**Kick-off: wooden buggy kit with a battery motor**

A consumer brand in educational toys wants a wooden car kit that a child builds and then drives. We make it under contract, and the brand sells it under its own name. The child should learn how a motor turns wheels and how a simple circuit works, so drive and wiring must stay in sight.

**What it must do**
- Look like an open off-road buggy, with all four wheels driven. It runs straight ahead; no steering or remote control is wanted.
- Run on two AA alkaline cells in series, 3 V, bought by the user. Cells measure up to 14.5 mm across and 50.5 mm long.
- Reach at least 2 m/s on a hard, level indoor floor, starting by itself from rest.
- Nothing but the wheels may touch a floor strip 2 mm high.
- Stop at one finger's touch while it stands on its wheels. A separate way to cut off the cells is needed for storage.

**Limits**
- Built size within 160 x 105 x 75 mm, to fit the brand's storage tray.
- At most 140 g with cells.
- A child of eight builds it alone, with hands and one simple hand tool. No glue, heat or soldering.
- Survives a fall of 0.7 m from a table onto a hard floor.
- Dry indoor use. It must pass EN 71-1 and EN 62115.

**Volume:** 30,000 kits a year.

**Our means:** a general toy factory with moulding, sheet and wood cutting, presswork, turning, wire work, printing and packing, and the usual suppliers of motors, electrical parts, fasteners, rubber, springs and castings.

---

## What two cells must push

I expect about 123 g ready to run, of which the cells are 46, the wood 22, the motor 17 and the cell holder 8. That is 1.2 N on the floor. For band, bearings and rolling I allow 0.08 N, an estimate still to be tested. On a 32 mm wheel this asks 0.08 N x 16 mm = 1.3 mN m at the axle.

Four load cases follow: steady running, a stalled motor, a child's hands pressing pieces together, and the fall.

A 130-size 3 V motor gives 8,000 rpm free, 0.59 mN m rated and 1.8 mN m stalled, where it draws 0.7 A. Directly on the axle its rated torque would be less than half of what is needed, so it needs a reduction.

## The cells set the wheelbase and the deck

A bought holder for two AA cells is 57 x 31.8 x 15.7 mm. Hung under the deck between the axles, it leaves 2 mm to each 2 mm axle, which gives a wheelbase of 63 mm. The deck's underside stands 21 mm up, so the holder clears the floor by 5.3 mm.

The axles, 16 mm up, therefore lie below the deck. Each side wall sends a lug through the deck, with the axle hole 7 mm under the deck's top. The walls are then the bearings too.

| Choice | Taken | Weighed | Why it loses |
|---|---|---|---|
| Place of the cells | under the deck | on the deck, ahead of the motor | reaches x = 74, where the sloping hood is 6 mm above the deck; the holder needs 15.7 |
| Reduction | 14 to 50 teeth, 3.57:1 | 60 teeth on the axle | tip radius 15.55 mm, only 0.45 mm off the floor |
| Drive to the front | rubber band | gear train | one idler would be 38 mm across and reach below the floor; three need three more shafts |
| | | second motor | 1.4 A stalled, against 1 A for holder and switch |
| Axle bearings | lugs of the walls | blocks under the deck | four more pieces to fasten |

## One gear through the deck

The motor lies across the deck, and its pinion meets a gear that stands up through a slot. At 90 % efficiency the axle gets 0.59 x 3.57 x 0.9 = 1.9 mN m rated and 5.8 mN m stalled, against 1.3 needed. Speed under load is 2,240 rpm x (1 - 1.3/5.8) = 1,740 rpm, or 2.9 m/s. The holder's fuse has 0.45 ohm at most and takes 0.23 A x 0.45 = 0.1 V from the 2 V that turn into speed. That is 5 %, which leaves 2.8 m/s, and 5.3 mN m from rest.

The stalled tooth force is 5.8 mN m / 12.5 mm = 0.46 N, so strength doesn't size the teeth. Play does: axle, motor and brackets all sit in cut wood. Module 0.5 with deep, thinned teeth and centres opened to 16.25 mm tolerates an estimated range of 16.0 to 16.47 mm.

Two upright brackets hold the motor by its end bosses. The flat on the rear boss stops the can from turning. Their tabs have 0.1 mm of play lengthwise, because they set the gear centres.

## A band past the skirt

Two equal pulleys on the right carry a 43 mm band, stretched to 174/135 = 1.3 times its length. The groove's radius is 7.7 mm, so the upper run passes 0.7 mm over the deck's side skirt and the lower run goes under it.

With about 0.45 N in each run and friction of 0.5, the band passes on some 5 mN m. That covers the rated torque; at a stall it may slip.

## Plywood that holds its own screws

All nine wooden pieces of the car are 2 mm plywood, left bare, which suits dry indoor use. A sheet of 3 mm would add about 11 g and use up most of the mass margin.

Screws of 2 mm cut their thread in 1.5 mm slits that run into the edge of the upright pieces, or in 1.5 mm holes in the hood, so no nuts are needed except at the holder. Fourteen of these screws are 6 mm long, and the push switch's two are 4 mm. The holder has two M2 machine screws, 6 mm long. One cross-head driver fits all.

Rear cover and hood lie on the sloping tops of the walls and tie them together. Their windows, and those in the walls, leave the works in view.

## Fits for a child's hands

Axles and motor shaft are plain 2 mm steel. Each moulded bore guides the shaft at 2.02 mm and grips it only on a short land of 1.9 mm. I estimate 80 N to push a piece on, 100 N at most, and 25 to 35 N for the soft sleeves. The loosest gear should still hold 10 mN m, against 5.8 at stall. What is left once the acetal has crept is still to be worked out; if too little, the axle needs a knurl there.

| Piece | Count | Material | Process and what it asks |
|---|---|---|---|
| Chassis, 4 walls, cover, hood, 2 brackets | 9 | plywood, 2 mm | laser: flat outlines, narrow slits, sharp window corners that a router would round |
| Wheel | 4 | PP | moulded: hollow back, draft from a parting near the crown |
| Gear, pinion | 1 each | acetal | moulded: teeth and gripping land in the same mould half |
| Pulley | 2 | acetal | moulded: two slides for the groove |
| Sleeve | 4 | LDPE | moulded: plain drafted tube |
| Axle | 2 | C45 steel | drawn wire, cut to 80 mm, chamfered, tumbled, nickel plated |

At 30,000 kits there are 120,000 wheels a year, which justifies moulds. The motor, holder, push switch, band, screws, washers and nuts are bought. The block for pushing in the rear axle is sawn from square wooden strip and drilled; it is no part of the car, so the model leaves it out.

## A circuit to follow with a finger

A knife switch on the holder joins the two cells. From the holder's rear end the red lead goes by way of a fuse to the motor, and the black ones lead back by way of a push switch on the hood. Red and black come up through a 4 mm hole under the hood, and two more holes in the hood let the black ones through to the switch. Their bare ends are threaded through pierced tags and twisted. Swapping them at the motor reverses the car.

## Building and mending

1. Fit brackets and pinion to the motor, and screw it to the deck.
2. Screw on the holder, with a finger on each nut.
3. Screw on the walls, the hood and the push switch on it. Twist the leads on, then screw on the cover.
4. Put sleeve, pulley and wheel on the right end of each axle.
5. Hold the gear in its slot, hub to the left lug, with a drilled block from the kit behind the lug, not fingers: the axle's end comes out there by 16 mm, under some 80 N. The block is wood, 9 mm square and 25 mm long, and its 3 mm hole is 18 mm deep, so the end stays inside. Push the rear axle through from the right; the sleeve stops it.
6. Push the front axle in, then add the left sleeves with 0.5 mm of end float and the left wheels.
7. Stretch the band over the wheels and fit the cells from below.

Cells can be changed without a tool, and so can the band if its cover comes off by hand.

## Check against the brief

| Target | Verdict |
|---|---|
| Buggy look, four driven wheels | met: the gear drives the rear wheels, the band the front ones; nothing steers, and how straight it runs is to be tested |
| Drive and wiring in sight | met: part of the pinion through the left wall's window, gear from below, band at the side, leads beside the holder and on the hood |
| Two AA cells, 3 V | 3 V met; a 50.5 mm cell leaves 3.4 mm for its spring, but 2 x 14.5 + 0.6 mm of divider fill all 29.6 mm inside the holder, so its tolerance must be settled with the maker |
| 2 m/s, starts by itself | 2.8 m/s calculated with the fuse at 3 V, and 2 m/s at 2 V x 2/2.9 + 0.23 A x 4.7 ohm = 2.5 V; to be tested, as the drag is estimated |
| 2 mm floor strip | met without the gear's cover: the gear is lowest, at 2.95 mm; whether a cover fits under it and clears the strip is still to be checked |
| One-finger stop | met: the button stands on the hood, 53 mm ahead of the rear axle and so within the 63 mm wheelbase, where a press down lifts no wheel, and a finger has 24 mm between button and cover; on the rear deck it would lie 16 mm behind the axle, with the car's weight about 27 mm ahead of it, and more than 1.2 x 27 / 16 = 2 N would lift the nose |
| Cells cut off for storage | met by the knife switch |
| 160 x 105 x 75 mm | met: 145 x 93 x 64 |
| 140 g | met by estimate without the covers: 123 g, which leaves them 17 g |
| Built alone at eight, one tool | one driver, no glue, heat or soldering; the brand must say whether the drilled block counts as a second tool; the 80 to 100 N pushes are to be tested and may need an adult, in which case the bores must grip less |
| 0.7 m fall | to be tested: the holder's nuts bear a stop of 1.2 mm by estimate, but upside down the button takes a blow |
| EN 71-1, EN 62115 | EN 71-1 missed, as gear and band have no covers; EN 62115 to be tested |
| 30,000 a year | suited by process; capacity to be confirmed |

In the fall, holder and cells carry 0.054 kg x 9.81 x 0.7 m = 0.37 J. Two screws with their thread in 2 mm wood would hold an estimated 76 N together, so a stop shorter than 5 mm might strip them. The holder therefore has two machine screws with 5 mm washers and nuts on top of the deck, through its second and fourth holes, clear of the motor. To pull through, each washer must shear 3.14 x 5 x 2 = 31 mm² of plywood. At an estimated 5 N/mm² the two hold 310 N, enough for a stop of 0.37 J / 310 N = 1.2 mm. A fall test must show that deck and holder bear it, and that the cells stay in: the holder's lips catch the thinnest by just 0.5 mm, and must reach further if one jumps out.

Other weak spots:
- Gear and band have no guard, the price of showing them. Clear covers must keep fingers and hair out of both; under the gear there is just 2.95 - 2 = 0.95 mm for one above the floor strip. Their shape and fixing are still to be worked out, with a band cover that comes off by hand. The model below has neither cover, and can't be released before both are in.
- Upside down, the button on the hood meets the floor before the bumper does. The fall test must show that switch and hood bear it; if not, a bar beside the button, and higher than it, must take the blow.
- Bare leads can touch and would get hot, so the holder comes with a resettable fuse between its plus rivet and the red lead. It carries 0.75 A, against the stalled motor's 0.7 A, and trips at 1.5 A, which a short exceeds. In a warm room a long stall may trip it too; switched off, it cools and resets. Until then the tripped fuse is itself at some 100 °C, and it lies bare at the holder's end. The EN 62115 test must show that it harms neither a finger nor the holder; otherwise it needs a cap. The kit is still for alkaline cells only.
- The deck is just 1.7 mm wide between the gear slot and the left lug's slot. If it cracks there in the fall test, gear and slot must move inward.
- The axles run in bare wood. As the holes wear, the motor sinks toward the gear: under the car's weight the centres stand at about 16.1 mm, and below 16.0 the teeth bind. A running test must show how long that 0.1 mm lasts; if it is soon gone, the lugs need bushes.

design.py (build123d, millimetres) builds the pieces and their assembly, and ends with product, the parts list, where each made piece names the folder of its shop programs. Its other words: bodies: what moves as one, the first standing still; joins: how the copies of a body hold; joints: a tree, each at 0 in the pose drawn; holds_by: the pair that keeps a setting, or hand, or load; flexible: thin and springy; stops: copies that meet at the end of a range; couples: gears, screws, belts and cables; rolls: how it runs on the floor; cables: drawn only; order: each copy with the way it comes from, and how far; show: about six seconds of the product at work; along: threaded on before the wire is fixed; bends: pressed aside as the other moves; in_place: wound, tied or threaded where it sits; yearly: how many are made in a year; spec: the ratings, loads, sizes and flows of such a product; drives: what moves each axis; tolerances: datums, sizes and fits that matter, by piece. Part 1 of 2:

FILE: design.py
"""Four-wheel-drive buggy kit: laser-cut plywood body, one 130 motor, a spur stage and a band drive."""

import math

from build123d import *


# The rear axle lies at x = 0, the hood points to +x, and the band runs on the right, -y.

# ---- Layout
PLY = 2                     # basswood plywood
PLAY = 0.2                  # of a tab in its slot
SNUG = 0.1                  # of the lugs, tabs and bosses that set the gears' centres
WHEELBASE = 63
WHEEL_D = 32
AXLE_Z = WHEEL_D / 2
AXLE_DROP = 7               # axles below the deck
DECK = AXLE_Z + AXLE_DROP   # top of the chassis
BELLY = DECK - PLY
WALL_Y = 21.5               # middle of the walls
AXLES_X = (0, WHEELBASE)
SIDES = (-1, 1)

# ---- Tapping screws, pan head with washer and a flat tail; they cut their thread in laser-cut slits and holes
SCREW_D, SCREW_PITCH = 2, 0.8
LONG_SCREW, SHORT_SCREW, TAIL_CHAMFER = 6, 4, 0.3
WASHER_D, WASHER_T = 5, 0.4
HEAD_D, HEAD_H, HEAD_EDGE_R = 3.8, 1.5, 0.9
CROSS_L, CROSS_W, CROSS_DEPTH = 2.4, 0.6, 1
CLEAR_D = 2.3
PILOT = 1.5                 # slits and pilot holes, 0.75 d
TIP_ROOM = 0.6
TAB_H = PLY - 0.2           # tabs end under the face, so that the heads clamp the plate
TAB_LEAD_IN = 0.3

# ---- Spur stage, 3.57 : 1
MODULE, PRESSURE_ANGLE = 0.5, 20
PINION_TEETH, GEAR_TEETH = 14, 50
PINION_SHIFT = 0.3
GEAR_ADDENDUM, DEDENDUM = 1.1, 1.5      # in modules, the deep teeth of DIN 58400; the pinion's tips stay at 1
THINNING = 0.07             # off each tooth's thickness
ROOT_ROUND = 0.4 * MODULE   # depth of the rounded bottom of a gap
# The teeth run free from centres of 16.0, and keep a contact ratio over 1 up to 16.47. The play of axle, boss, rotor
# and tabs allows 16.04 to 16.46; under the car's weight they stand at 16.1.
CENTRES = MODULE * (PINION_TEETH + GEAR_TEETH) / 2 + 0.25
PINION_W = 5
GEAR_W, GEAR_HUB_D = 1.6, 5
GEAR_Y = 17.3               # middle of the teeth
GEAR_SLOT = (27, 2.8)

# ---- Axles and what is pressed on them
AXLE_D, AXLE_L, AXLE_CHAMFER = 2, 80, 0.3
AXLE_HOLE_D = 2.2
# Each bore guides its shaft and grips it on a short land, so that a hand pushes it on
BORE_D, GUIDE_D, LEAD_IN = 1.9, 2.02, 0.3
BORE_BAND = 0.045           # of the moulded land, either way: the widest still grips the thinnest axle
ACETAL_GRIP, WHEEL_GRIP, SLEEVE_GRIP = 1.2, 3.3, 3
DRAFT = 1
ROOT_FILLET = 0.4           # inside corners of the mouldings
END_FLOAT = 0.5             # between sleeves and lugs
SLEEVE_D, SLEEVE_L = 4.8, 4.5
SLEEVE_Y = WALL_Y + PLY / 2 + END_FLOAT / 2
# The gear's hub ends at the left lug, which backs it while the axle goes in, and keeps its disc 0.35 or more off the slot.
GEAR_FACE_Y = GEAR_Y - GEAR_W / 2
GEAR_L = WALL_Y - PLY / 2 - END_FLOAT / 2 - GEAR_FACE_Y
PULLEY_D, PULLEY_W, PULLEY_LIP = 18, 4, 0.8
GROOVE_D, GROOVE_W = 15.4, 1.6
PULLEY_WEB, PULLEY_RIM_D = 1.4, 12.8
PULLEY_HUB_D, PULLEY_L = 5.5, 5
PULLEY_Y = -(SLEEVE_Y + SLEEVE_L)
BAND_W, BAND_T = 1.2, 0.9   # a loop 43 across, 1.4 wide and 1 thick, stretched 1.3 times: 0.45 N in each run

WHEEL_W, WHEEL_PARTING = 13, 5
TYRE_R, TYRE_WALL, TYRE_TAPER = 15.4, 1.3, 0.6
SIDEWALL_Z, FACE_UNDER, SHOULDER_R = 12.1, 10.9, 2
CROWN_R, CROWN_W = 15.75, 2.7               # the ribbed band round the middle
CROWN_RIBS, CROWN_RIB_W = 80, 0.7
BLOCKS, BLOCK_W, BLOCK_FOOT_R, BLOCK_Z, BLOCK_EDGE_R = 20, 2.7, 12.8, 12.8, 1.2
RIM_D, SPOKES, SPOKE_W = 23, 6, 2.2
WINDOW_R, WINDOW_CORNER = (5.2, 10), 0.8
STUD_D, STUD_R, NUT_AF, NUT_LINE, DIMPLE = 1, 3.5, 3.8, 0.6, 0.4
WHEEL_HUB_D, HUB_OUT = 4.8, 2.5
WHEEL_BORE_L, WHEEL_CORE_D = 9.5, 1.4       # the axle stops on a step in the bore
GUSSET_T, GUSSET_H, GUSSET_R = 0.9, 5, 10   # ribs behind the spokes
RIGHT_HUB_Y = PULLEY_Y - PULLEY_L
AXLE_Y = RIGHT_HUB_Y - WHEEL_BORE_L         # the axle's right end
LEFT_HUB_Y = AXLE_Y + AXLE_L - WHEEL_BORE_L

# ---- Motor, frame size 130: z = 0 at the can's front face
CAN_D, CAN_FLATS, MOTOR_L, CAN_WALL = 20, 15, 25, 0.5
CAP_L, CAP_WALL = 4.7, 1.5
BOSS_D, BOSS_L = 6.15, 1.6
CAP_BOSS_D, CAP_BOSS_L, CAP_BOSS_FLAT = 10, 2.2, 3.8
SHAFT_D, SHAFT_OUT, SHAFT_PLAY = 2, 9.5, 0.04
VENT_D, VENT_Z = 1.6, -3.5
CLINCH_W, CLINCH_DEPTH = 4, 0.9
MAGNET_BORE, MAGNET_L, MAGNET_W = 13.6, 12, 11
STACK_D, STACK_L, STACK_Z = 12.8, 9, -10.5
POLES, POLE_W, POLE_GAP, SHOE_T, YOKE_D = 3, 1.8, 1.8, 1.1, 4.4
COIL_T, COIL_R = 1.4, (2.3, 4.6)
COMMUTATOR_D, COMMUTATOR_L = 3.4, 5
TAG_T, TAG_W, TAG_REACH, TAG_EYE_D = 0.3, 2.2, 8.2, 1.2
TAG_BLOCK = (8.5, 1.2, 3)   # the insulator between the tags
TAG_Z = CAP_L - MOTOR_L - TAG_BLOCK[2] / 2
MOTOR_RISE = 7.7            # its axis above the deck: the largest can, 15.4 over its flats, still hangs by its bosses
MOTOR_Z = DECK + MOTOR_RISE
MOTOR_X = math.sqrt(CENTRES**2 - (MOTOR_Z - AXLE_Z) ** 2)
MOTOR_Y = 9.5
MESH_ANGLE = math.degrees(math.atan2(MOTOR_Z - AXLE_Z, MOTOR_X))

# ---- Motor brackets
BRACKET_W, BRACKET_H, BRACKET_R = 20, 15, 3.5
BRACKET_SCREW_X = 0         # at their heels, so that the heads lie behind the holder
BRACKET_TAB_X, SHAFT_TAB, CAP_TAB = 3, 11, 8        # rear end and lengths of their tabs
SHAFT_BRACKET_Y = MOTOR_Y + PLY / 2
CAP_BRACKET_Y = MOTOR_Y - MOTOR_L - PLY / 2

# ---- Holder for two AA cells (IEC LR6): z = 0 at its back, the switch end at +x; it hangs under the chassis
HOLDER_X, HOLDER_Y = WHEELBASE / 2, -1.5            # set over, away from the gear
HOLDER_L, HOLDER_W, HOLDER_H = 57, 31.8, 15.7       # its ends stand as high as the fattest cell
HOLDER_END, HOLDER_SIDE, HOLDER_FLOOR, HOLDER_EDGE_R = 1.3, 1.1, 1.2, 5
HOLDER_SIDE_H, HOLDER_CORNER_R = 10, 2
HOLDER_HOLES, HOLDER_PITCH = 5, 8
# The way out between lips and dividers is 13.2: the thinnest cell, 13.7, is caught by 0.5, and the fattest, 14.5, by 1.3.
LIP_L, LIP_X, LIP_Y, LIP_RISE = 12, 14, 12.8, 5     # their tips, from the middle and over the cells' axes
DIVIDER_L, DIVIDER_T, DIVIDER_H = 8, 0.6, 9.2
CELL_D, CELL_L, CELL_EDGE, CELL_PIP_D, CELL_PIP_L = 14.3, 50.3, 0.4, 5.1, 1.2
CELL_Y, CELL_Z = (CELL_D + PLAY + DIVIDER_T) / 2, HOLDER_FLOOR + CELL_D / 2
RIVET_D, RIVET_HEAD_D, RIVET_HEAD_T = 2, 4, 0.5
SPRING_WIRE, SPRING_TURNS, END_COIL = 0.5, 3, 0.6
SPRING_L = HOLDER_L - 2 * HOLDER_END - CELL_L - RIVET_HEAD_T
# Two M2 machine screws go through its second and fourth holes, so that their nuts on the deck lie clear of the motor.
HOLDER_SCREWS_X = [HOLDER_X + side * HOLDER_PITCH for side in SIDES]
MACHINE_SCREW, MACHINE_PITCH = 6, 0.4
HEX_AF, HEX_H, HEX_BORE = 4, 1.6, SCREW_D
HEX_WASHER_D, HEX_WASHER_BORE, HEX_WASHER_T = 5, 2.2, 0.3
FUSE = (4.5, 3.2, 0.8)      # resettable, between the plus rivet's head and the red lead

# ---- The holder's knife switch: a short blade swings from side to side under the front axle, 3 or more off the floor.
# It lies past the plumb line at both ends, so a knock from below only seats it
BLADE_T, BLADE_W, BLADE_L = 0.5, 4, 9
BLADE_SHUT, BLADE_SWING = 35, 90        # degrees below level when shut, and on to its stop
FINGER_TAB = (4.5, 9)                   # along the blade, and forward under the axle
WAVE_D, WAVE_BORE, WAVE_H = 5, 2.2, 0.5         # wave washer DIN 137 M2, 1 high when free: about 8 mN m of friction
JAW_T, JAW_W, JAW_R = 0.2, 3.5, 6       # JAW_R: from the pivot
JAW_NIP, JAW_FLARE = 0.15, 0.3          # its leaf is set this far into the blade, 3 N, and flares this far above it
JAW_NIP_Y, JAW_MOUTH_Y = 0.7, 1.6       # across the blade, from its middle
STOP_D, STOP_H, STOP_R = 1.6, 1.2, 3.5

# ---- Latching push switch on the hood, where a press falls between the axles
SWITCH_ALONG, SWITCH_LEAD_Y = -18, 17       # along the hood from its screws, and the leads' holes beside the tags
SWITCH_BODY, SWITCH_CORNER = (13, 12, 7), 1.5
SWITCH_LID, SWITCH_SEAM = 1.5, 0.3
SWITCH_NOTCH, SWITCH_NOTCH_PITCH = (1.4, 1.8), 5    # for the lid's clips
COLLAR_D, COLLAR_H, COLLAR_TAPER = 7, 1.5, 20
BUTTON_D, BUTTON_H, BUTTON_EDGE_R, BUTTON_TRAVEL = 4, 2.5, 0.5, 1.5
PLUNGER_W, PLUNGER_T = 6, 1
LUG_T, SWITCH_LUG_W, SWITCH_SCREW_Y = 0.3, 5, 11.5
SWITCH_ROOT_Y, SWITCH_KNEE_Y, SWITCH_KNEE_H = 3.8, 7.5, 2.5     # the legs are moulded into the body, and step down to the hood
SWITCH_TAG_Y, SWITCH_TAG_W, SWITCH_EYE_H = 14.3, 3, 3.8

# ---- Leads
LEAD_D, LEAD_GAP, LEAD_BEND = 1.3, 1.6, 5       # across, centre to centre, and radius of the bends
LEAD_HOLE, LEAD_HOLE_D = (46, -18.3), 4         # under the hood

# ---- Chassis: the left half of each outline, (x, y)
WAIST, FLANK = 25, 35
CHASSIS_EDGE = [(-24, 0), (-24, 5), (-27, 12.5), (-32.5, 14.5), (-32.5, 22), (-25.5, 25.5), (-21.5, FLANK), (-17.5, FLANK), (-17.5, WAIST),
                (18, WAIST), (18, FLANK), (37.5, FLANK), (47.5, WAIST),
                (81, WAIST), (81, FLANK + 0.5), (89, FLANK + 0.5), (95.5, 25.5), (92.5, 20.5), (101.5, 0)]
CHASSIS_WINDOWS = [[(-30, 16.5), (-30, 20.5), (-27, 22), (-24.5, 22), (-24.5, 15)],     # tail loop
                   [(23, WAIST), (23, 30), (36, 30), (41, WAIST)],                      # skirt
                   [(84.5, 25.5), (84.5, 32.5), (87.5, 32.5), (92, 25.5)]]              # bumper loop
BUMPER_WINDOW = [(93, 0), (89, 9), (89, 18), (97.5, 0)]

# ---- Walls: (x, height above the deck)
LUG_W, LUG_BELOW, LUG_R = 11, 3.5, 5        # the lugs go through the chassis and carry the axles
SLIT_OFFSET = 8.5                           # screws before and behind each lug
COVER_SEAT, COVER_SLOPE = (-16.5, 35), 8    # under the cover's screw
HOOD_SEAT, HOOD_SLOPE = (64.5, 10), 22      # under the hood's screw
COVER_TAB = (-6, 2.3)                       # along the cover, from its screw
COVER_LAND = (-9.5, 10)                     # what the cover lies on
REAR_WALL_FRONT = [(2.5, 27), (27.5, 15), (23, 0)]
REAR_WALL_BACK = [(-24, 0), (-22.5, 9.5), (-29.5, 14.5), (-30.5, 20)]   # under the cover
REAR_WALL_WINDOWS = [[(6, 7.5), (20, 7.5), (22, 12.5), (11, 17.5)],
                     [(-14, 7.5), (-0.5, 7.5), (6, 20.5), (-4, 25.5)],
                     [(-18, 12.5), (-10, 25.5), (-24.5, 21), (-24.5, 17)]]
FRONT_WALL_HEEL, FRONT_WALL_NOSE = 35, 92
HOOD_LAND, HOOD_STEP = -25.5, 5             # along the hood, from its screw
FRONT_WALL_WINDOW = [(42, 8.5), (57, 8.5), (43.5, 14)]      # its upper edge lies under the hood

# ---- Rear cover: the left half, (along it from the screws, y)
COVER_EDGE = [(-27.5, 0), (-19, 29), (-27.5, 37), (-27.5, 42), (-24.5, 45), (9, 45), (22, 37), (22, 27), (39, 23), (43.5, 0)]
COVER_MIDDLE_WINDOWS = [[(-23, 0), (-19.5, 11), (-9, 4), (-9, 0)],
                        [(4, 0), (4, 15.5), (14, 0)],
                        [(16, 0), (16, 15.5), (22.5, 5), (37, 0)]]
COVER_WINDOWS = [[(-22, 40.5), (5.5, 40.5), (17, 34), (-16, 34)],
                 [(-14.5, 28.5), (-9, 28.5), (-9, 10.5), (-18, 16)],
                 [(18, 23.5), (36, 19.5), (38.5, 6), (26.5, 10)]]

# ---- Hood: the left half, (along it from the screws, y)
HOOD_NOSE_Y = WALL_Y - PLY / 2 - PLAY
HOOD_EDGE = [(-25.5, 0), (-34, 36), (-16.5, 36), (-7, 25), (3, 25), (HOOD_STEP, 23), (HOOD_STEP, HOOD_NOSE_Y), (19.5, HOOD_NOSE_Y), (23.5, 16.5), (23.5, 0)]
HOOD_DIAMOND = [(-20, 0), (-16.5, 4), (-2, 0)]
HOOD_WINDOWS = [[(-28, 31.5), (-18.5, 31.5), (-13, 25), (-26, 25)],
                [(-10.5, 22), (-3.5, 15.5), (20.5, 10), (-4, 12.5)]]


def lean(height):
    """What a drafted face of this height gives up."""
    return height * math.tan(math.radians(DRAFT))


def polar(radius, angle):
    return radius * math.cos(math.radians(angle)), radius * math.sin(math.radians(angle))


def sloped(seat, slope, along, above=0):
    """A point of a wall, measured from a plate's seat along and square to that plate."""
    (c, s), (x, h) = polar(1, slope), seat
    return x + along * c + above * s, h - along * s + above * c


def outline(points):
    """The face inside these corners, turned to look up."""
    face = Face(Wire.make_polygon(points))
    return face if face.normal_at().Z > 0 else -face


def lower_slit(length):
    """The slit for a screw that comes up through the chassis."""
    return outline([(-PILOT / 2, -PLY), (PILOT / 2, -PLY), (PILOT / 2, length - PLY + TIP_ROOM), (-PILOT / 2, length - PLY + TIP_ROOM)])


def upper_slit(seat, slope):
    """The slit for a screw that comes down through a sloping plate."""
    floor = PLY - LONG_SCREW - TIP_ROOM
    return outline([sloped(seat, slope, *p) for p in ((-PILOT / 2, floor), (PILOT / 2, floor), (PILOT / 2, PLY), (-PILOT / 2, PLY))])


def axle_lug():
    with BuildSketch() as lug:
        Rectangle(LUG_W, AXLE_DROP + LUG_BELOW, align=(Align.CENTER, Align.MAX))
        fillet(lug.vertices().group_by(Axis.Y)[0], LUG_R)
        with Locations((0, -AXLE_DROP)):
            Circle(AXLE_HOLE_D / 2, mode=Mode.SUBTRACT)
    return lug.sketch


def make_chassis():
    with BuildPart() as chassis:
        with BuildSketch():
            add(outline(CHASSIS_EDGE))
            for window in (*CHASSIS_WINDOWS, BUMPER_WINDOW):
                add(outline(window), mode=Mode.SUBTRACT)
            with Locations(*[(x, WALL_Y) for x in AXLES_X]):
                Rectangle(LUG_W + SNUG, PLY + PLAY, mode=Mode.SUBTRACT)
                with GridLocations(2 * SLIT_OFFSET, 0, 2, 1):
                    Circle(CLEAR_D / 2, mode=Mode.SUBTRACT)
            mirror(about=Plane.XZ)
            with Locations((0, GEAR_Y)):
                Rectangle(*GEAR_SLOT, mode=Mode.SUBTRACT)
            for y, tab in ((SHAFT_BRACKET_Y, SHAFT_TAB), (CAP_BRACKET_Y, CAP_TAB)):
                with Locations((BRACKET_TAB_X + tab / 2, y)):
                    Rectangle(tab + SNUG, PLY + PLAY, mode=Mode.SUBTRACT)
                with Locations((BRACKET_SCREW_X, y)):
                    Circle(CLEAR_D / 2, mode=Mode.SUBTRACT)
            with Locations(*[(x, HOLDER_Y) for x in HOLDER_SCREWS_X]):
                Circle(CLEAR_D / 2, mode=Mode.SUBTRACT)
            with Locations(LEAD_HOLE):
                Circle(LEAD_HOLE_D / 2, mode=Mode.SUBTRACT)
        extrude(amount=PLY)
    return chassis.part


def make_rear_wall():
    (land_back, land_front), (tab_back, tab_front) = COVER_LAND, COVER_TAB
    top = [(land_back, 0), (tab_back, 0), (tab_back, TAB_H - TAB_LEAD_IN), (tab_back + TAB_LEAD_IN, TAB_H),
           (tab_front - TAB_LEAD_IN, TAB_H), (tab_front, TAB_H - TAB_LEAD_IN), (tab_front, 0), (land_front, 0)]
    lug = axle_lug()
    with BuildPart() as wall:
        with BuildSketch():
            add(outline([*REAR_WALL_BACK, *[sloped(COVER_SEAT, COVER_SLOPE, *p) for p in top], *REAR_WALL_FRONT]))
            for window in REAR_WALL_WINDOWS:
                add(outline(window), mode=Mode.SUBTRACT)
            add(upper_slit(COVER_SEAT, COVER_SLOPE), mode=Mode.SUBTRACT)
            with GridLocations(2 * SLIT_OFFSET, 0, 2, 1):
                add(lower_slit(LONG_SCREW), mode=Mode.SUBTRACT)
            add(lug)
        extrude(amount=PLY)
    return wall.part


def make_front_wall():
    top = [sloped(HOOD_SEAT, HOOD_SLOPE, *p) for p in ((HOOD_LAND, 0), (HOOD_STEP, 0), (HOOD_STEP, PLY))]
    nose_h = top[-1][1] - (FRONT_WALL_NOSE - top[-1][0]) * math.tan(math.radians(HOOD_SLOPE))
    lug = axle_lug()
    with BuildPart() as wall:
        with BuildSketch():
            add(outline([(FRONT_WALL_HEEL, 0), *top, (FRONT_WALL_NOSE, nose_h), (FRONT_WALL_NOSE, 0)]))
            add(outline(FRONT_WALL_WINDOW), mode=Mode.SUBTRACT)
            add(upper_slit(HOOD_SEAT, HOOD_SLOPE), mode=Mode.SUBTRACT)
            with Locations((WHEELBASE, 0)):
                with GridLocations(2 * SLIT_OFFSET, 0, 2, 1):
                    add(lower_slit(LONG_SCREW), mode=Mode.SUBTRACT)
                add(lug)
        extrude(amount=PLY)
    return wall.part


def make_rear_cover():
    tab_back, tab_front = COVER_TAB
    with BuildPart() as cover:
        with BuildSketch():
            add(outline(COVER_EDGE))
            for window in (*COVER_MIDDLE_WINDOWS, *COVER_WINDOWS):
                add(outline(window), mode=Mode.SUBTRACT)
            with Locations(((tab_back + tab_front) / 2, WALL_Y)):
                Rectangle(tab_front - tab_back + PLAY, PLY + PLAY, mode=Mode.SUBTRACT)
            mirror(about=Plane.XZ)
        extrude(amount=PLY)
    return cover.part


def make_hood():
    with BuildPart() as hood:
        with BuildSketch():
            add(outline(HOOD_EDGE))
            for window in (HOOD_DIAMOND, *HOOD_WINDOWS):
                add(outline(window), mode=Mode.SUBTRACT)
            with Locations((0, WALL_Y)):
                Circle(CLEAR_D / 2, mode=Mode.SUBTRACT)
            with Locations((SWITCH_ALONG, SWITCH_SCREW_Y)):
                Circle(PILOT / 2, mode=Mode.SUBTRACT)
            with Locations((SWITCH_ALONG, SWITCH_LEAD_Y)):
                Circle(LEAD_HOLE_D / 2, mode=Mode.SUBTRACT)
            mirror(about=Plane.XZ)
        extrude(amount=PLY)
    return hood.part


def bracket_blank(tab):
    """A motor bracket with its tab and screw slit, before the hole for the motor's boss."""
    with BuildSketch() as blank:
        Rectangle(BRACKET_W, BRACKET_H, align=(Align.CENTER, Align.MIN))
        fillet(blank.vertices().group_by(Axis.Y)[-1], BRACKET_R)
        with Locations((BRACKET_TAB_X - MOTOR_X, 0)):
            Rectangle(tab, TAB_H, align=(Align.MIN, Align.MAX))
        chamfer(blank.vertices().group_by(Axis.Y)[0], TAB_LEAD_IN)
        with Locations((BRACKET_SCREW_X - MOTOR_X, 0)):
            add(lower_slit(LONG_SCREW), mode=Mode.SUBTRACT)
    return blank.sketch


def cap_boss(play=0):
    """The flatted boss of a 130 motor's end cap."""
    with BuildSketch() as boss:
        Circle((CAP_BOSS_D + play) / 2)
        with Locations((0, -CAP_BOSS_FLAT - play / 2)):
            Rectangle(CAN_D, CAN_D, align=(Align.CENTER, Align.MAX), mode=Mode.SUBTRACT)
    return boss.sketch


def make_shaft_bracket():
    blank = bracket_blank(SHAFT_TAB)
    with BuildPart() as bracket:
        with BuildSketch():
            add(blank)
            with Locations((0, MOTOR_RISE)):
                Circle((BOSS_D + SNUG) / 2, mode=Mode.SUBTRACT)     # bearing boss of a 130 motor
        extrude(amount=PLY)
    return bracket.part


def make_cap_bracket():
    blank, boss = bracket_blank(CAP_TAB), cap_boss(SNUG)
    with BuildPart() as bracket:
        with BuildSketch():
            add(blank)
            with Locations((0, MOTOR_RISE)):
                add(boss, mode=Mode.SUBTRACT)   # the flat keeps the can from turning
        extrude(amount=PLY)
    return bracket.part


def gear_face(teeth, shift=0, addendum=1):
    """Involute teeth, the first of them on +x."""
    pitch_r = MODULE * teeth / 2
    base_r, tip_r, root_r = pitch_r * math.cos(math.radians(PRESSURE_ANGLE)), pitch_r + (addendum + shift) * MODULE, pitch_r - (DEDENDUM - shift) * MODULE
    thickness = MODULE * (math.pi / 2 + 2 * shift * math.tan(math.radians(PRESSURE_ANGLE))) - THINNING
    round_r = root_r + ROOT_ROUND
    foot_r = max(base_r, round_r)

    def involute(r):
        roll = math.acos(base_r / r)
        return math.degrees(math.tan(roll) - roll)

    def half(r):
        return math.degrees(thickness / 2 / pitch_r) + involute(pitch_r) - involute(max(r, base_r))

    radii, step = [foot_r + (tip_r - foot_r) * (k / 4) ** 1.5 for k in range(5)], 360 / teeth
    with BuildSketch() as face:
        with BuildLine():
            for middle in (k * step for k in range(teeth)):
                for side in SIDES:
                    Spline(*[polar(r, middle + side * half(r)) for r in radii])
                    if round_r < foot_r:
                        Line(*[polar(r, middle + side * half(r)) for r in (round_r, foot_r)])
                ThreePointArc(*[polar(tip_r, middle + k * half(tip_r)) for k in (-1, 0, 1)])
                ThreePointArc(polar(round_r, middle + half(round_r)), polar(root_r, middle + step / 2), polar(round_r, middle + step - half(round_r)))
        make_face()
    return face.sketch


def guide_length(length, grip, through=True):
    """From a bore's mouth to the land that grips."""
    return length - grip - LEAD_IN * through


def press_bore(length, grip, through=True):
    """The room of a bore for a 2 mm shaft that enters at z = 0: lead-in, drafted guide, and the land that grips."""
    r, guide, land = BORE_D / 2, GUIDE_D / 2, guide_length(length, grip, through)
    mouth = guide + lean(land) / 2
    with BuildPart() as bore:
        with BuildSketch(Plane.XZ):
            add(outline([(0, 0), (mouth + LEAD_IN, 0), (mouth, LEAD_IN), (guide, land - LEAD_IN), (r, land), (r, land + grip),
                         *[(r + LEAD_IN, length)] * through, (0, length)]))
        revolve(axis=Axis.Z)
    return bore.part


def make_pinion():
    teeth = gear_face(PINION_TEETH, PINION_SHIFT)
    with BuildPart() as pinion:
        extrude(teeth, amount=PINION_W, dir=(0, 0, 1))
        add(press_bore(PINION_W, ACETAL_GRIP), mode=Mode.SUBTRACT)
    return pinion.part


def make_gear():
    teeth = gear_face(GEAR_TEETH, addendum=GEAR_ADDENDUM)
    with BuildPart() as gear:
        extrude(teeth, amount=GEAR_W, dir=(0, 0, 1))
        with BuildSketch(Plane.XY.offset(GEAR_W)):
            Circle(GEAR_HUB_D / 2)
        extrude(amount=GEAR_L - GEAR_W, taper=DRAFT)
        fillet(gear.edges().filter_by(GeomType.CIRCLE).sort_by(SortBy.LENGTH)[-1], ROOT_FILLET)
        add(press_bore(GEAR_L, ACETAL_GRIP), mode=Mode.SUBTRACT)
    return gear.part


def make_sleeve():
    with BuildPart() as sleeve:
        with BuildSketch():
            Circle(SLEEVE_D / 2)
        extrude(amount=SLEEVE_L, taper=DRAFT)
        add(press_bore(SLEEVE_L, SLEEVE_GRIP), mode=Mode.SUBTRACT)
    return sleeve.part


def make_pulley():
    r, root, rim, hub = PULLEY_D / 2, GROOVE_D / 2, PULLEY_RIM_D / 2, PULLEY_HUB_D / 2
    recess, flank = (PULLEY_W - PULLEY_WEB) / 2, (PULLEY_W - GROOVE_W) / 2
    with BuildPart() as pulley:
        with BuildSketch(Plane.XZ) as section:
            add(outline([(0, 0), (hub - lean(recess), 0), (hub, recess), (rim - lean(recess), recess), (rim, 0),
                         (r, 0), (r, PULLEY_LIP), (root, flank), (root, PULLEY_W - flank), (r, PULLEY_W - PULLEY_LIP), (r, PULLEY_W),
                         (rim, PULLEY_W), (rim - lean(recess), PULLEY_W - recess), (hub, PULLEY_W - recess),
                         (hub - lean(PULLEY_L - PULLEY_W + recess), PULLEY_L), (0, PULLEY_L)]))
            fillet([v for v in section.vertices() if v.X < root and 0 < v.Y < PULLEY_W], ROOT_FILLET)
        revolve(axis=Axis.Z)
        add(press_bore(PULLEY_L, ACETAL_GRIP), mode=Mode.SUBTRACT)
    return pulley.part


def tread(count, width, bottom, top, inner_r, start=0):
    """Radial bars round the wheel, widest at the end nearer to the mould's parting."""
    wide, narrow = sorted((bottom, top), key=lambda z: abs(z - WHEEL_PARTING))
    slim = width / 2 - 2 * lean(top - bottom)
    with BuildPart() as bar:
        with BuildSketch(Plane.YZ.offset(inner_r)):
            add(outline([(-width / 2, wide), (width / 2, wide), (slim, narrow), (-slim, narrow)]))
        extrude(amount=WHEEL_D / 2)
    return [bar.part.rotate(Axis.Z, start + 360 * k / count) for k in range(count)]


def tread_ring(radius, bottom, top, inner_r, edge_r=0):
    """The drafted ring that trims a row of bars to the tyre's round."""
    with BuildPart() as ring:
        with BuildSketch(Plane.XZ) as section:
            add(outline([(inner_r, bottom), *[(radius - lean(abs(z - WHEEL_PARTING)), z) for z in (bottom, top)], (inner_r, top)]))
            if edge_r:
                fillet(section.vertices().group_by(Axis.Y)[-1].sort_by(Axis.X)[-1], edge_r)
        revolve(axis=Axis.Z)
    return ring.part


def make_wheel():
    crown_top, inside_r, hub_r = WHEEL_PARTING + CROWN_W, TYRE_R - TYRE_WALL, WHEEL_HUB_D / 2
    shoulder_r, bore = TYRE_R - TYRE_TAPER, press_bore(WHEEL_BORE_L, WHEEL_GRIP, through=False)
    rows = [(tread(BLOCKS, BLOCK_W, crown_top, BLOCK_Z, BLOCK_FOOT_R), tread_ring(CROWN_R, crown_top, BLOCK_Z, BLOCK_FOOT_R - 1, BLOCK_EDGE_R)),
            (tread(BLOCKS, BLOCK_W, 0, WHEEL_PARTING, inside_r, 180 / BLOCKS), tread_ring(CROWN_R, 0, WHEEL_PARTING, inside_r)),
            (tread(CROWN_RIBS, CROWN_RIB_W, WHEEL_PARTING, crown_top, TYRE_R), tread_ring(WHEEL_D / 2, WHEEL_PARTING, crown_top, inside_r))]
    with BuildPart() as wheel:
        # tyre and rim
        with BuildSketch(Plane.XZ) as section:
            add(outline([(0, -HUB_OUT), (WHEEL_HUB_D, -HUB_OUT), (WHEEL_HUB_D, 0), (TYRE_R - lean(WHEEL_PARTING), 0),
                         (TYRE_R, WHEEL_PARTING), (CROWN_R, WHEEL_PARTING),
                         (CROWN_R - lean(CROWN_W), crown_top), (TYRE_R - lean(CROWN_W), crown_top), (shoulder_r, SIDEWALL_Z),
                         (RIM_D / 2 + DIMPLE, SIDEWALL_Z), (RIM_D / 2, WHEEL_W), (0, WHEEL_W)]))
            fillet(section.vertices().sort_by_distance((shoulder_r, SIDEWALL_Z, 0))[0], SHOULDER_R)
        revolve(axis=Axis.Z)
        # outer blocks, staggered inner blocks, and the fine ribs of the crown
        for bars, ring in rows:
            add([bar & ring for bar in bars])
        # hollow back, round the hub
        with BuildSketch(Plane.XZ) as room:
            add(outline([(hub_r - lean(FACE_UNDER + HUB_OUT), -HUB_OUT), (inside_r, -HUB_OUT), (inside_r, 0),
                         (shoulder_r - TYRE_WALL, FACE_UNDER), (hub_r, FACE_UNDER)]))
            fillet(room.vertices().group_by(Axis.Y)[-1], 2 * ROOT_FILLET)
        revolve(axis=Axis.Z, mode=Mode.SUBTRACT)
        # gussets
        with BuildSketch(Plane.XY.offset(FACE_UNDER)):
            Rectangle(2 * GUSSET_R, GUSSET_T + 2 * lean(GUSSET_H))
        with BuildSketch(Plane.XY.offset(FACE_UNDER - GUSSET_H)):
            Rectangle(hub_r, GUSSET_T)
        gusset = loft(mode=Mode.PRIVATE)
        add([gusset.rotate(Axis.Z, 360 * k / SPOKES) for k in range(SPOKES // 2)])
        # windows between the spokes
        with BuildSketch(Plane.XY.offset(FACE_UNDER)) as windows:
            Circle(WINDOW_R[1])
            Circle(WINDOW_R[0], mode=Mode.SUBTRACT)
            with PolarLocations(RIM_D / 4, SPOKES):
                Rectangle(RIM_D / 2, SPOKE_W, mode=Mode.SUBTRACT)
            fillet(windows.vertices(), WINDOW_CORNER)
        extrude(amount=WHEEL_W - FACE_UNDER, mode=Mode.SUBTRACT)
        # mock nut and studs
        with BuildSketch(Plane.XY.offset(WHEEL_W)):
            RegularPolygon(NUT_AF / 2, 6, major_radius=False)
            RegularPolygon(NUT_AF / 2 - NUT_LINE, 6, major_radius=False, mode=Mode.SUBTRACT)
            with PolarLocations(STUD_R, SPOKES, 180 / SPOKES):
                Circle(STUD_D / 2)
        extrude(amount=-DIMPLE, mode=Mode.SUBTRACT)
        # stepped bore
        step = WHEEL_BORE_L - HUB_OUT
        with Locations((0, 0, -HUB_OUT)):
            add(bore, mode=Mode.SUBTRACT)
        with BuildSketch(Plane.XY.offset(step)):
            Circle(WHEEL_CORE_D / 2)
        extrude(amount=FACE_UNDER - step, taper=DRAFT, mode=Mode.SUBTRACT)
    return wheel.part


def make_axle():
    with BuildPart() as axle:
        Cylinder(AXLE_D / 2, AXLE_L, align=(Align.CENTER, Align.CENTER, Align.MIN))
        chamfer(axle.edges().filter_by(GeomType.CIRCLE), AXLE_CHAMFER)
    return axle.part


def make_band():
    with BuildPart() as band:
        with BuildSketch():
            SlotCenterToCenter(WHEELBASE, GROOVE_D + 2 * BAND_T)
            SlotCenterToCenter(WHEELBASE, GROOVE_D, mode=Mode.SUBTRACT)
        extrude(amount=BAND_W / 2, both=True)
    return band.part


def make_screw(length):
    r, crown = SCREW_D / 2, HEAD_D / 2
    with BuildPart() as screw:
        with BuildSketch(Plane.XZ) as section:
            add(outline([(0, -length), (r - TAIL_CHAMFER, -length), (r, TAIL_CHAMFER - length), (r, 0), (WASHER_D / 2, 0), (WASHER_D / 2, WASHER_T),
                         (crown, WASHER_T), (crown, HEAD_H), (0, HEAD_H)]))
            fillet(section.vertices().sort_by_distance((crown, HEAD_H, 0))[0], HEAD_EDGE_R)
        revolve(axis=Axis.Z)
        with BuildSketch(Plane.XY.offset(HEAD_H)):
            Rectangle(CROSS_L, CROSS_W)
            Rectangle(CROSS_W, CROSS_L)
        extrude(amount=-CROSS_DEPTH, mode=Mode.SUBTRACT)
    return screw.part


def make_nut():
    with BuildPart() as nut:
        with BuildSketch():
            RegularPolygon(HEX_AF / 2, 6, major_radius=False)
            Circle(HEX_BORE / 2, mode=Mode.SUBTRACT)
        extrude(amount=HEX_H)
    return nut.part


def make_nut_washer():
    with BuildPart() as washer:
        with BuildSketch():
            Circle(HEX_WASHER_D / 2)
            Circle(HEX_WASHER_BORE / 2, mode=Mode.SUBTRACT)
        extrude(amount=HEX_WASHER_T)
    return washer.part


def make_fuse():
    with BuildPart() as fuse:
        Box(*FUSE, align=(Align.CENTER, Align.CENTER, Align.MIN))
    return fuse.part


def can_section(inset=0):
    with BuildSketch() as section:
        Circle(CAN_D / 2 - inset)
        Rectangle(CAN_D, CAN_FLATS - 2 * inset, mode=Mode.INTERSECT)
    return section.sketch


def make_motor_can():
    outside, inside, length = can_section(), can_section(CAN_WALL), MOTOR_L - CAP_L
    with BuildPart() as can:
        extrude(outside, amount=-length)
        fillet(can.edges().group_by(Axis.Z)[-1], 2 * CAN_WALL)
        with BuildSketch(Plane.XY.offset(-2 * CAN_WALL)):
            add(inside)
        extrude(amount=-length, mode=Mode.SUBTRACT)
        # the boss holds the front bearing
        Cylinder(BOSS_D / 2, BOSS_L, align=(Align.CENTER, Align.CENTER, Align.MIN))
        fillet(can.edges().group_by(Axis.Z)[-1], CAN_WALL)
        Cylinder((SHAFT_D + SHAFT_PLAY) / 2, MOTOR_L, mode=Mode.SUBTRACT)
        with Locations((0, 0, VENT_Z)):
            Cylinder(VENT_D / 2, 2 * CAN_D, rotation=(0, 90, 0), mode=Mode.SUBTRACT)
        # two tabs are bent over the cap
        with BuildSketch(Plane.XY.offset(-length)):
            Circle(CAN_D / 2)
            Circle(CAN_D / 2 - CLINCH_DEPTH, mode=Mode.SUBTRACT)
            Rectangle(CAN_D, CLINCH_W, mode=Mode.INTERSECT)
        extrude(amount=-CAP_WALL)
    return can.part


def make_motor_cap():
    outside, inside, boss = can_section(), can_section(CAP_WALL), cap_boss()
    with BuildPart() as cap:
        with BuildSketch(Plane.XY.offset(-MOTOR_L)):
            add(outside)
        extrude(amount=CAP_L)
        fillet(cap.edges().group_by(Axis.Z)[0], 2 * CAN_WALL)
        with BuildSketch(Plane.XY.offset(CAP_WALL - MOTOR_L)):
            add(inside)
        extrude(amount=CAP_L, mode=Mode.SUBTRACT)
        with BuildSketch(Plane.XY.offset(-MOTOR_L)):
            add(boss)
        extrude(amount=-CAP_BOSS_L)
        chamfer(cap.edges().group_by(Axis.Z)[0], LEAD_IN)
        # rear bearing, grooves for the can's tabs, and ways for the brushes
        with Locations((0, 0, -MOTOR_L)):
            Cylinder((SHAFT_D + SHAFT_PLAY) / 2, MOTOR_L, mode=Mode.SUBTRACT)
        with BuildSketch(Plane.XY.offset(-MOTOR_L)):
            Rectangle(2 * CAN_D, CLINCH_W)
            Circle(CAN_D / 2 - CLINCH_DEPTH, mode=Mode.SUBTRACT)
        extrude(amount=CAP_L, mode=Mode.SUBTRACT)
        with Locations(*[(side * (COMMUTATOR_D + TAG_T) / 2, CAN_FLATS / 2, TAG_Z) for side in SIDES]):
            Box(TAG_T, CAN_FLATS / 2, TAG_W, mode=Mode.SUBTRACT)
    return cap.part


def make_motor_terminal():
    """One copper strip: the brush on the commutator, and the pierced tag on the motor's flat."""
    x, top = COMMUTATOR_D / 2, CAN_FLATS / 2
    with BuildPart() as terminal:
        with BuildSketch():
            add(outline([(x, -x), (x + TAG_T, -x), (x + TAG_T, top), (TAG_REACH, top), (TAG_REACH, top + TAG_T), (x, top + TAG_T)]))
        extrude(amount=TAG_W / 2, both=True)
        chamfer(terminal.edges().filter_by(Axis.Y).group_by(Axis.X)[-1], TAG_W / 4)
        with Locations((TAG_REACH - TAG_W / 2, top, 0)):
            Cylinder(TAG_EYE_D / 2, TAG_W, rotation=(90, 0, 0), mode=Mode.SUBTRACT)
    return terminal.part


def make_motor_insulator():
    length, height, width = TAG_BLOCK
    with BuildPart() as insulator:
        Box(length, height, width, align=(Align.CENTER, Align.MIN, Align.CENTER))
        fillet(insulator.edges().group_by(Axis.Y)[-1], TAG_T)
        with Locations(*[(side * (COMMUTATOR_D + length) / 2, 0, 0) for side in SIDES]):
            Box(length, 2 * TAG_T, TAG_W, mode=Mode.SUBTRACT)
    return insulator.part


def make_motor_magnet():
    with BuildPart() as magnet:
        with BuildSketch():
            Circle(CAN_D / 2 - CAN_WALL)
            Circle(MAGNET_BORE / 2, mode=Mode.SUBTRACT)
            Rectangle(CAN_D, MAGNET_W, align=(Align.MIN, Align.CENTER), mode=Mode.INTERSECT)
        extrude(amount=MAGNET_L / 2, both=True)
    return magnet.part


def make_motor_rotor():
    """Shaft, three-pole stack and commutator."""
    with BuildPart() as rotor:
        with BuildSketch(Plane.XY.offset(STACK_Z)):
            Circle(STACK_D / 2)
            Circle(STACK_D / 2 - SHOE_T, mode=Mode.SUBTRACT)
            with PolarLocations(STACK_D / 2, POLES, 180 / POLES):
                Rectangle(STACK_D / 2, POLE_GAP, mode=Mode.SUBTRACT)
            with PolarLocations((STACK_D - SHOE_T) / 4, POLES):
                Rectangle((STACK_D - SHOE_T) / 2, POLE_W)
            Circle(YOKE_D / 2)
        extrude(amount=STACK_L / 2, both=True)
        with BuildSketch(Plane.XY.offset(SHAFT_OUT)):
            Circle(SHAFT_D / 2)
        extrude(amount=-(SHAFT_OUT + MOTOR_L + CAP_BOSS_L))
        chamfer(rotor.edges().group_by(Axis.Z)[-1], AXLE_CHAMFER)
        with BuildSketch(Plane.XY.offset(CAP_WALL + PLAY - MOTOR_L)):
            Circle(COMMUTATOR_D / 2)
        extrude(amount=COMMUTATOR_L)
        # thrust collar behind the front bearing
        with BuildSketch(Plane.XY.offset(-2 * CAN_WALL - PLAY)):
            Circle(COMMUTATOR_D / 2)
        extrude(amount=-CAP_WALL)
    return rotor.part


def make_motor_coil():
    with BuildPart() as coil:
        with BuildSketch(Plane.YZ.offset(COIL_R[0])):
            RectangleRounded(POLE_W + 2 * COIL_T, STACK_L + 2 * COIL_T, COIL_T)
            Rectangle(POLE_W, STACK_L, mode=Mode.SUBTRACT)
        extrude(amount=COIL_R[1] - COIL_R[0])
    return coil.part


def make_holder():
    inner_l, inner_w = HOLDER_L - 2 * HOLDER_END, HOLDER_W - 2 * HOLDER_SIDE
    with BuildPart() as holder:
        Box(HOLDER_L, HOLDER_W, HOLDER_H, align=(Align.CENTER, Align.CENTER, Align.MIN))
        fillet(holder.edges().filter_by(Axis.X).group_by(Axis.Z)[0], HOLDER_EDGE_R)
        fillet(holder.edges().filter_by(Axis.X).group_by(Axis.Z)[-1], HOLDER_CORNER_R)
        with BuildSketch(Plane.YZ) as room:
            with Locations((0, HOLDER_FLOOR)):
                Rectangle(inner_w, HOLDER_H, align=(Align.CENTER, Align.MIN))
            fillet(room.vertices().group_by(Axis.Y)[0], HOLDER_EDGE_R - HOLDER_SIDE)
            with Locations((0, HOLDER_SIDE_H)):
                Rectangle(HOLDER_W, HOLDER_H, align=(Align.CENTER, Align.MIN))
        extrude(amount=inner_l / 2, both=True, mode=Mode.SUBTRACT)
        # lips rise from the side walls and curve over the cells, with a ramp to lead them in
        for x in (-LIP_X, LIP_X):
            with BuildSketch(Plane.YZ.offset(x)):
                for side in SIDES:
                    add(outline([(side * y, z) for y, z in ((HOLDER_W / 2, HOLDER_SIDE_H), (LIP_Y, HOLDER_SIDE_H), (LIP_Y, CELL_Z + LIP_RISE),
                                                            (inner_w / 2, HOLDER_H), (HOLDER_W / 2, HOLDER_H))]))
                with Locations((-CELL_Y, CELL_Z), (CELL_Y, CELL_Z)):
                    Circle((CELL_D + PLAY) / 2, mode=Mode.SUBTRACT)
            extrude(amount=LIP_L / 2, both=True)
        # a divider at each end keeps the cells under their lips
        with GridLocations(inner_l - DIVIDER_L, 0, 2, 1):
            Box(DIVIDER_L, DIVIDER_T, DIVIDER_H, align=(Align.CENTER, Align.CENTER, Align.MIN))
        # the open blade stops on a pip
        with BuildSketch(Plane.YZ.offset(HOLDER_L / 2)):
            with Locations(Location((-CELL_Y, CELL_Z), BLADE_SHUT + BLADE_SWING) * Location((STOP_R, (BLADE_W + STOP_D) / 2))):
                Circle(STOP_D / 2)
        extrude(amount=STOP_H)
        with BuildSketch():
            with GridLocations(HOLDER_PITCH, 0, HOLDER_HOLES, 1):
                Circle(CLEAR_D / 2)
        extrude(amount=HOLDER_FLOOR, mode=Mode.SUBTRACT)
        with BuildSketch(Plane.YZ):
            with Locations((-CELL_Y, CELL_Z), (CELL_Y, CELL_Z)):
                Circle(RIVET_D / 2)
        extrude(amount=HOLDER_L, both=True, mode=Mode.SUBTRACT)
    return holder.part


def make_rivet(grip):
    """A contact of the holder; z = 0 at the wall's inner face."""
    with BuildPart() as rivet:
        Cylinder(RIVET_D / 2, grip, align=(Align.CENTER, Align.CENTER, Align.MIN))
        with Locations((0, 0, -RIVET_HEAD_T / 2), (0, 0, grip + RIVET_HEAD_T / 2)):
            Cylinder(RIVET_HEAD_D / 2, RIVET_HEAD_T)
    return rivet.part


def make_switch_jaw():
    """A strip from the other cell's rivet, folded into the clip that nips the blade; the origin is at the blade's pivot, on the wall."""
    back, top = -BLADE_W / 2, WAVE_H + BLADE_T
    leaf = [(back, top + JAW_T), (JAW_NIP_Y, top - JAW_NIP), (JAW_MOUTH_Y, top + JAW_FLARE)]
    with BuildPart() as jaw:
        with BuildSketch():
            with BuildLine():
                path = Line((2 * CELL_Y, 0), polar(JAW_R, BLADE_SHUT))
            SlotArc(path, JAW_W)
            with Locations(path @ 0):
                Circle(RIVET_HEAD_D / 2)
                Circle(RIVET_D / 2, mode=Mode.SUBTRACT)
        extrude(amount=JAW_T)
        # an embossed pad lies under the blade, and the leaf over it
        with BuildSketch(Plane.YZ.rotated((0, 0, BLADE_SHUT)).offset(JAW_R)):
            add(outline([(back - JAW_T, 0), (JAW_MOUTH_Y, 0), (JAW_MOUTH_Y, JAW_T), (JAW_NIP_Y, WAVE_H), (back, JAW_T),
                         *leaf, *[(y, z + JAW_T) for y, z in leaf[:0:-1]], (back - JAW_T, top + 2 * JAW_T)]))
        extrude(amount=JAW_W / 2, both=True)
    return jaw.part


def make_switch_blade():
    tab_l, tab_out = FINGER_TAB
    with BuildPart() as blade:
        with BuildSketch() as flat:
            Circle(BLADE_W / 2)
            Rectangle(BLADE_L, BLADE_W, align=(Align.MIN, Align.CENTER))
            fillet(flat.vertices().group_by(Axis.X)[-1].sort_by(Axis.Y)[0], BLADE_W / 4)
            Circle((RIVET_D + SHAFT_PLAY) / 2, mode=Mode.SUBTRACT)
        extrude(amount=BLADE_T)
        # the tab for the finger is turned up from the edge that faces away from the jaw
        with Locations((BLADE_L, BLADE_W / 2, 0)):
            Box(tab_l, BLADE_T, tab_out, align=(Align.MAX, Align.MIN, Align.MIN))
        fillet(blade.edges().filter_by(Axis.Y).group_by(Axis.Z)[-1], tab_l / 3)
    return blade.part


def make_blade_washer():
    with BuildPart() as washer:
        with BuildSketch():
            Circle(WAVE_D / 2)
            Circle(WAVE_BORE / 2, mode=Mode.SUBTRACT)
        extrude(amount=WAVE_H)
    return washer.part


def make_holder_spring():
    """At its fitted length, with closed ends; it is 9 long when free. Its last coil grips the rivet's head."""
    coil_r, rise = (RIVET_HEAD_D + END_COIL) / 2, SPRING_L - END_COIL
    with BuildPart() as spring:
        with BuildLine():
            path = Helix(rise / SPRING_TURNS, rise, coil_r, center=(0, 0, END_COIL / 2))
        with BuildSketch(Plane(path @ 0, z_dir=path % 0)):
            Circle(SPRING_WIRE / 2)
        sweep(is_frenet=True)
        with BuildSketch(Plane.XY, Plane.XY.offset(rise)):
            Circle(coil_r + END_COIL / 2)
            Circle(coil_r - END_COIL / 2, mode=Mode.SUBTRACT)
        extrude(amount=END_COIL)
    return spring.part


def make_cell():
    with BuildPart() as cell:
        Cylinder(CELL_D / 2, CELL_L - CELL_PIP_L, align=(Align.CENTER, Align.CENTER, Align.MIN))
        chamfer(cell.edges().filter_by(GeomType.CIRCLE), CELL_EDGE)
        Cylinder(CELL_PIP_D / 2, CELL_L, align=(Align.CENTER, Align.CENTER, Align.MIN))
    return cell.part


def make_switch_body():
    length, width, height = SWITCH_BODY
    with BuildPart() as body:
        with BuildSketch():
            RectangleRounded(length, width, SWITCH_CORNER)
        extrude(amount=height)
        with BuildSketch(Plane.XY.offset(SWITCH_KNEE_H)):
            Rectangle(SWITCH_LUG_W, width)
            Rectangle(length, 2 * SWITCH_ROOT_Y, mode=Mode.SUBTRACT)
        extrude(amount=LUG_T, mode=Mode.SUBTRACT)
        # the lid's seam, and the notches of its clips
        with BuildSketch(Plane.XY.offset(height - SWITCH_LID)):
            Rectangle(length, width)
            RectangleRounded(length - SWITCH_SEAM, width - SWITCH_SEAM, SWITCH_CORNER, mode=Mode.SUBTRACT)
        extrude(amount=-SWITCH_SEAM, mode=Mode.SUBTRACT)
        with BuildSketch(Plane.XY.offset(height)):
            with GridLocations(length, SWITCH_NOTCH_PITCH, 2, 2):
                Rectangle(*SWITCH_NOTCH)
        extrude(amount=-2 * SWITCH_LID, mode=Mode.SUBTRACT)
        with BuildSketch(Plane.XY.offset(height)):
            Circle(COLLAR_D / 2)
        extrude(amount=COLLAR_H, taper=COLLAR_TAPER)
        # the button's guide, with room for its flange
        with Locations((0, 0, height)):
            Cylinder((BUTTON_D + PLAY) / 2, 2 * COLLAR_H, mode=Mode.SUBTRACT)
        with BuildSketch(Plane.XY.offset(height - COLLAR_H)):
            Rectangle(PLUNGER_W + PLAY, PLUNGER_W + PLAY)
        extrude(amount=-(PLUNGER_T + BUTTON_TRAVEL), mode=Mode.SUBTRACT)
    return body.part


def make_switch_button():
    with BuildPart() as button:
        Cylinder(BUTTON_D / 2, 2 * COLLAR_H + BUTTON_H, align=(Align.CENTER, Align.CENTER, Align.MIN))
        fillet(button.edges().group_by(Axis.Z)[-1], BUTTON_EDGE_R)
        Box(PLUNGER_W, PLUNGER_W, PLUNGER_T, align=(Align.CENTER, Align.CENTER, Align.MAX))
    return button.part


def make_switch_lug():
    """A leg of the push switch, from the switch's middle: its foot is screwed to the hood, and its pierced tag takes the lead."""
    root, knee, tag = SWITCH_ROOT_Y, SWITCH_KNEE_Y, SWITCH_TAG_Y
    with BuildPart() as lug:
        with BuildSketch(Plane.YZ):
            add(outline([(root, SWITCH_KNEE_H), (knee, SWITCH_KNEE_H), (knee, 0), (tag + LUG_T, 0), (tag + LUG_T, LUG_T), (knee + LUG_T, LUG_T),
                         (knee + LUG_T, SWITCH_KNEE_H + LUG_T), (root, SWITCH_KNEE_H + LUG_T)]))
        extrude(amount=SWITCH_LUG_W / 2, both=True)
        with BuildSketch(Plane.XZ.offset(-tag)):
            Rectangle(SWITCH_TAG_W, SWITCH_EYE_H, align=(Align.CENTER, Align.MIN))
            with Locations((0, SWITCH_EYE_H)):
                Circle(SWITCH_TAG_W / 2)
                Circle(TAG_EYE_D / 2, mode=Mode.SUBTRACT)
        extrude(amount=-LUG_T)
        with Locations((0, SWITCH_SCREW_Y, 0)):
            Cylinder(CLEAR_D / 2, 2 * LUG_T, mode=Mode.SUBTRACT)
    return lug.part


def across(x, y, z, side, turn=0):
    """The place of a round piece whose own z points to the left (1) or to the right (-1)."""
    return Location((x, y, z), (-90 * side, 0, 0)) * Rot(0, 0, turn)


def upright(x, y):
    """The place of a plate that stands on the deck, with its middle at y."""
    return across(x, y + PLY / 2, DECK, -1)


def from_below(x, y, z=BELLY):
    return Location((x, y, z), (180, 0, 0))


COVER_AT = Location((COVER_SEAT[0], 0, DECK + COVER_SEAT[1]), (0, COVER_SLOPE, 0))
HOOD_AT = Location((HOOD_SEAT[0], 0, DECK + HOOD_SEAT[1]), (0, HOOD_SLOPE, 0))
MOTOR_AT = across(MOTOR_X, MOTOR_Y, MOTOR_Z, 1, 180)
HOLDER_AT = from_below(HOLDER_X, HOLDER_Y)
CELLS_Z = BELLY - CELL_Z
HOLDER_BACK, HOLDER_FRONT = HOLDER_X - HOLDER_L / 2, HOLDER_X + HOLDER_L / 2
SWITCH_AT = HOOD_AT * Location((SWITCH_ALONG, 0, PLY))
BUTTON_AT = SWITCH_AT * Location((0, 0, SWITCH_BODY[2] - COLLAR_H))


def in_holder(end, side, inset=0):
    """A place on a cell's axis at the front (1) or back (-1) wall, with z pointing out through that wall and y down."""
    x = HOLDER_X + end * (HOLDER_L / 2 - HOLDER_END - inset)
    return Location(Plane((x, HOLDER_Y + side * CELL_Y, CELLS_Z), x_dir=(0, -end, 0), z_dir=(end, 0, 0)))

if __name__ == "__main__":
    rear_wall, front_wall = make_rear_wall(), make_front_wall()
    wheel, axle, sleeve, pulley = make_wheel(), make_axle(), make_sleeve(), make_pulley()
    long_screw, short_screw = make_screw(LONG_SCREW), make_screw(SHORT_SCREW)
    machine_screw, nut, nut_washer = make_screw(MACHINE_SCREW), make_nut(), make_nut_washer()
    terminal, magnet, coil = make_motor_terminal(), make_motor_magnet(), make_motor_coil()
    rivet, spring, cell, lug = make_rivet(HOLDER_END), make_holder_spring(), make_cell(), make_switch_lug()
    assembly = Compound(children=[
        Location((0, 0, BELLY)) * make_chassis(),  # Chassis-1
        *[upright(0, side * WALL_Y) * rear_wall for side in SIDES],  # Rear wall
        *[upright(0, side * WALL_Y) * front_wall for side in SIDES],  # Front wall
        COVER_AT * make_rear_cover(),  # Rear cover-1
        HOOD_AT * make_hood(),  # Hood-1
        upright(MOTOR_X, SHAFT_BRACKET_Y) * make_shaft_bracket(),  # Shaft bracket-1
        upright(MOTOR_X, CAP_BRACKET_Y) * make_cap_bracket(),  # Cap bracket-1
        MOTOR_AT * make_motor_can(),  # Motor can-1
        MOTOR_AT * make_motor_cap(),  # Motor cap-1
        *[MOTOR_AT * Location((0, 0, TAG_Z), (0, turn, 0)) * terminal for turn in (0, 180)],  # Motor terminal
        MOTOR_AT * Location((0, CAN_FLATS / 2, TAG_Z)) * make_motor_insulator(),  # Motor insulator-1
        *[MOTOR_AT * Location((0, 0, STACK_Z), (0, 0, turn)) * magnet for turn in (0, 180)],  # Motor magnet
        MOTOR_AT * make_motor_rotor(),  # Motor rotor-1
        *[MOTOR_AT * Location((0, 0, STACK_Z), (0, 0, 360 * k / POLES)) * coil for k in range(POLES)],  # Motor coil
        across(MOTOR_X, MOTOR_Y + SHAFT_OUT - PINION_W, MOTOR_Z, 1, 180 - MESH_ANGLE) * make_pinion(),  # Pinion-1
        across(0, GEAR_FACE_Y, AXLE_Z, 1, 180 / GEAR_TEETH - MESH_ANGLE) * make_gear(),  # Gear-1
        *[across(x, AXLE_Y, AXLE_Z, 1) * axle for x in AXLES_X],  # Axle
        *[across(x, side * SLEEVE_Y, AXLE_Z, side) * sleeve for x in AXLES_X for side in SIDES],  # Sleeve
        *[across(x, PULLEY_Y, AXLE_Z, -1) * pulley for x in AXLES_X],  # Pulley
        across(WHEELBASE / 2, PULLEY_Y - PULLEY_W / 2, AXLE_Z, -1) * make_band(),  # Band-1
        *[across(x, y + side * HUB_OUT, AXLE_Z, side) * wheel for x in AXLES_X for side, y in zip(SIDES, (RIGHT_HUB_Y, LEFT_HUB_Y))],  # Wheel
        HOLDER_AT * make_holder(),  # Holder-1
        *[in_holder(-1, side) * rivet for side in SIDES],  # Holder terminal
        in_holder(-1, -1, -HOLDER_END - RIVET_HEAD_T) * make_fuse(),  # Fuse-1
        in_holder(1, 1) * make_rivet(HOLDER_END + WAVE_H + BLADE_T),  # Blade rivet-1
        in_holder(1, -1) * make_rivet(HOLDER_END + JAW_T),  # Jaw rivet-1
        in_holder(1, 1, -HOLDER_END) * make_switch_jaw(),  # Switch jaw-1
        in_holder(1, 1, -HOLDER_END) * make_blade_washer(),  # Blade washer-1
        in_holder(1, 1, -HOLDER_END - WAVE_H) * Rot(0, 0, BLADE_SHUT) * make_switch_blade(),  # Switch blade-1
        *[in_holder(-side, side, SPRING_L) * spring for side in SIDES],  # Holder spring
        *[in_holder(side, side, RIVET_HEAD_T + CELL_L) * cell for side in SIDES],  # Cell
        SWITCH_AT * make_switch_body(),  # Push switch-1
        BUTTON_AT * make_switch_button(),  # Button-1
        *[SWITCH_AT * Rot(0, 0, 90 - 90 * side) * lug for side in SIDES],  # Switch terminal
        *[from_below(x + end * SLIT_OFFSET, side * WALL_Y) * long_screw for x in AXLES_X for side in SIDES for end in SIDES],  # Long screw
        *[plate * Location((0, side * WALL_Y, PLY)) * long_screw for plate in (HOOD_AT, COVER_AT) for side in SIDES],  # Long screw
        *[from_below(BRACKET_SCREW_X, y) * long_screw for y in (CAP_BRACKET_Y, SHAFT_BRACKET_Y)],  # Long screw
        *[from_below(x, HOLDER_Y, BELLY - HOLDER_FLOOR) * machine_screw for x in HOLDER_SCREWS_X],  # Machine screw
        *[Location((x, HOLDER_Y, DECK)) * nut_washer for x in HOLDER_SCREWS_X],  # Nut washer
        *[Location((x, HOLDER_Y, DECK + HEX_WASHER_T)) * nut for x in HOLDER_SCREWS_X],  # Nut
        *[SWITCH_AT * Location((0, side * SWITCH_SCREW_Y, LUG_T)) * short_screw for side in SIDES],  # Short screw
    ])


def copies(name, *numbers):
    return [f"{name}-{n}" for n in numbers]


def plywood(folder):
    return {"folder": folder, "material": "plywood", "finish": "plywood"}


def tapping_screw(length, grams):
    return {"bought": f"tapping screw {SCREW_D}x{length}, pan washer head, flat tail", "material": "steel", "finish": "nickel steel", "grams": grams,
            "threads": [{"male": True, "d": SCREW_D, "pitch": -SCREW_PITCH, "from": [0, 0, 0], "to": [0, 0, -length]}]}


def part_of(unit, material, finish, grams):
    return {"bought": unit, "material": material, "finish": finish, "grams": grams}


def gauged_land(end, grip):
    """The limits of a bore's land, which ends at z = end."""
    return {"features": [{"at": [BORE_D / 2, 0, end - grip / 2], "size": [-BORE_BAND, BORE_BAND]}]}


def wire(d, finish, *points):
    return {"d": d, "finish": finish, "through": [["frame", list(at), list(way)] for at, way in points]}


def lead(colour, *points):
    return wire(LEAD_D, f"{colour} plastic", *points)
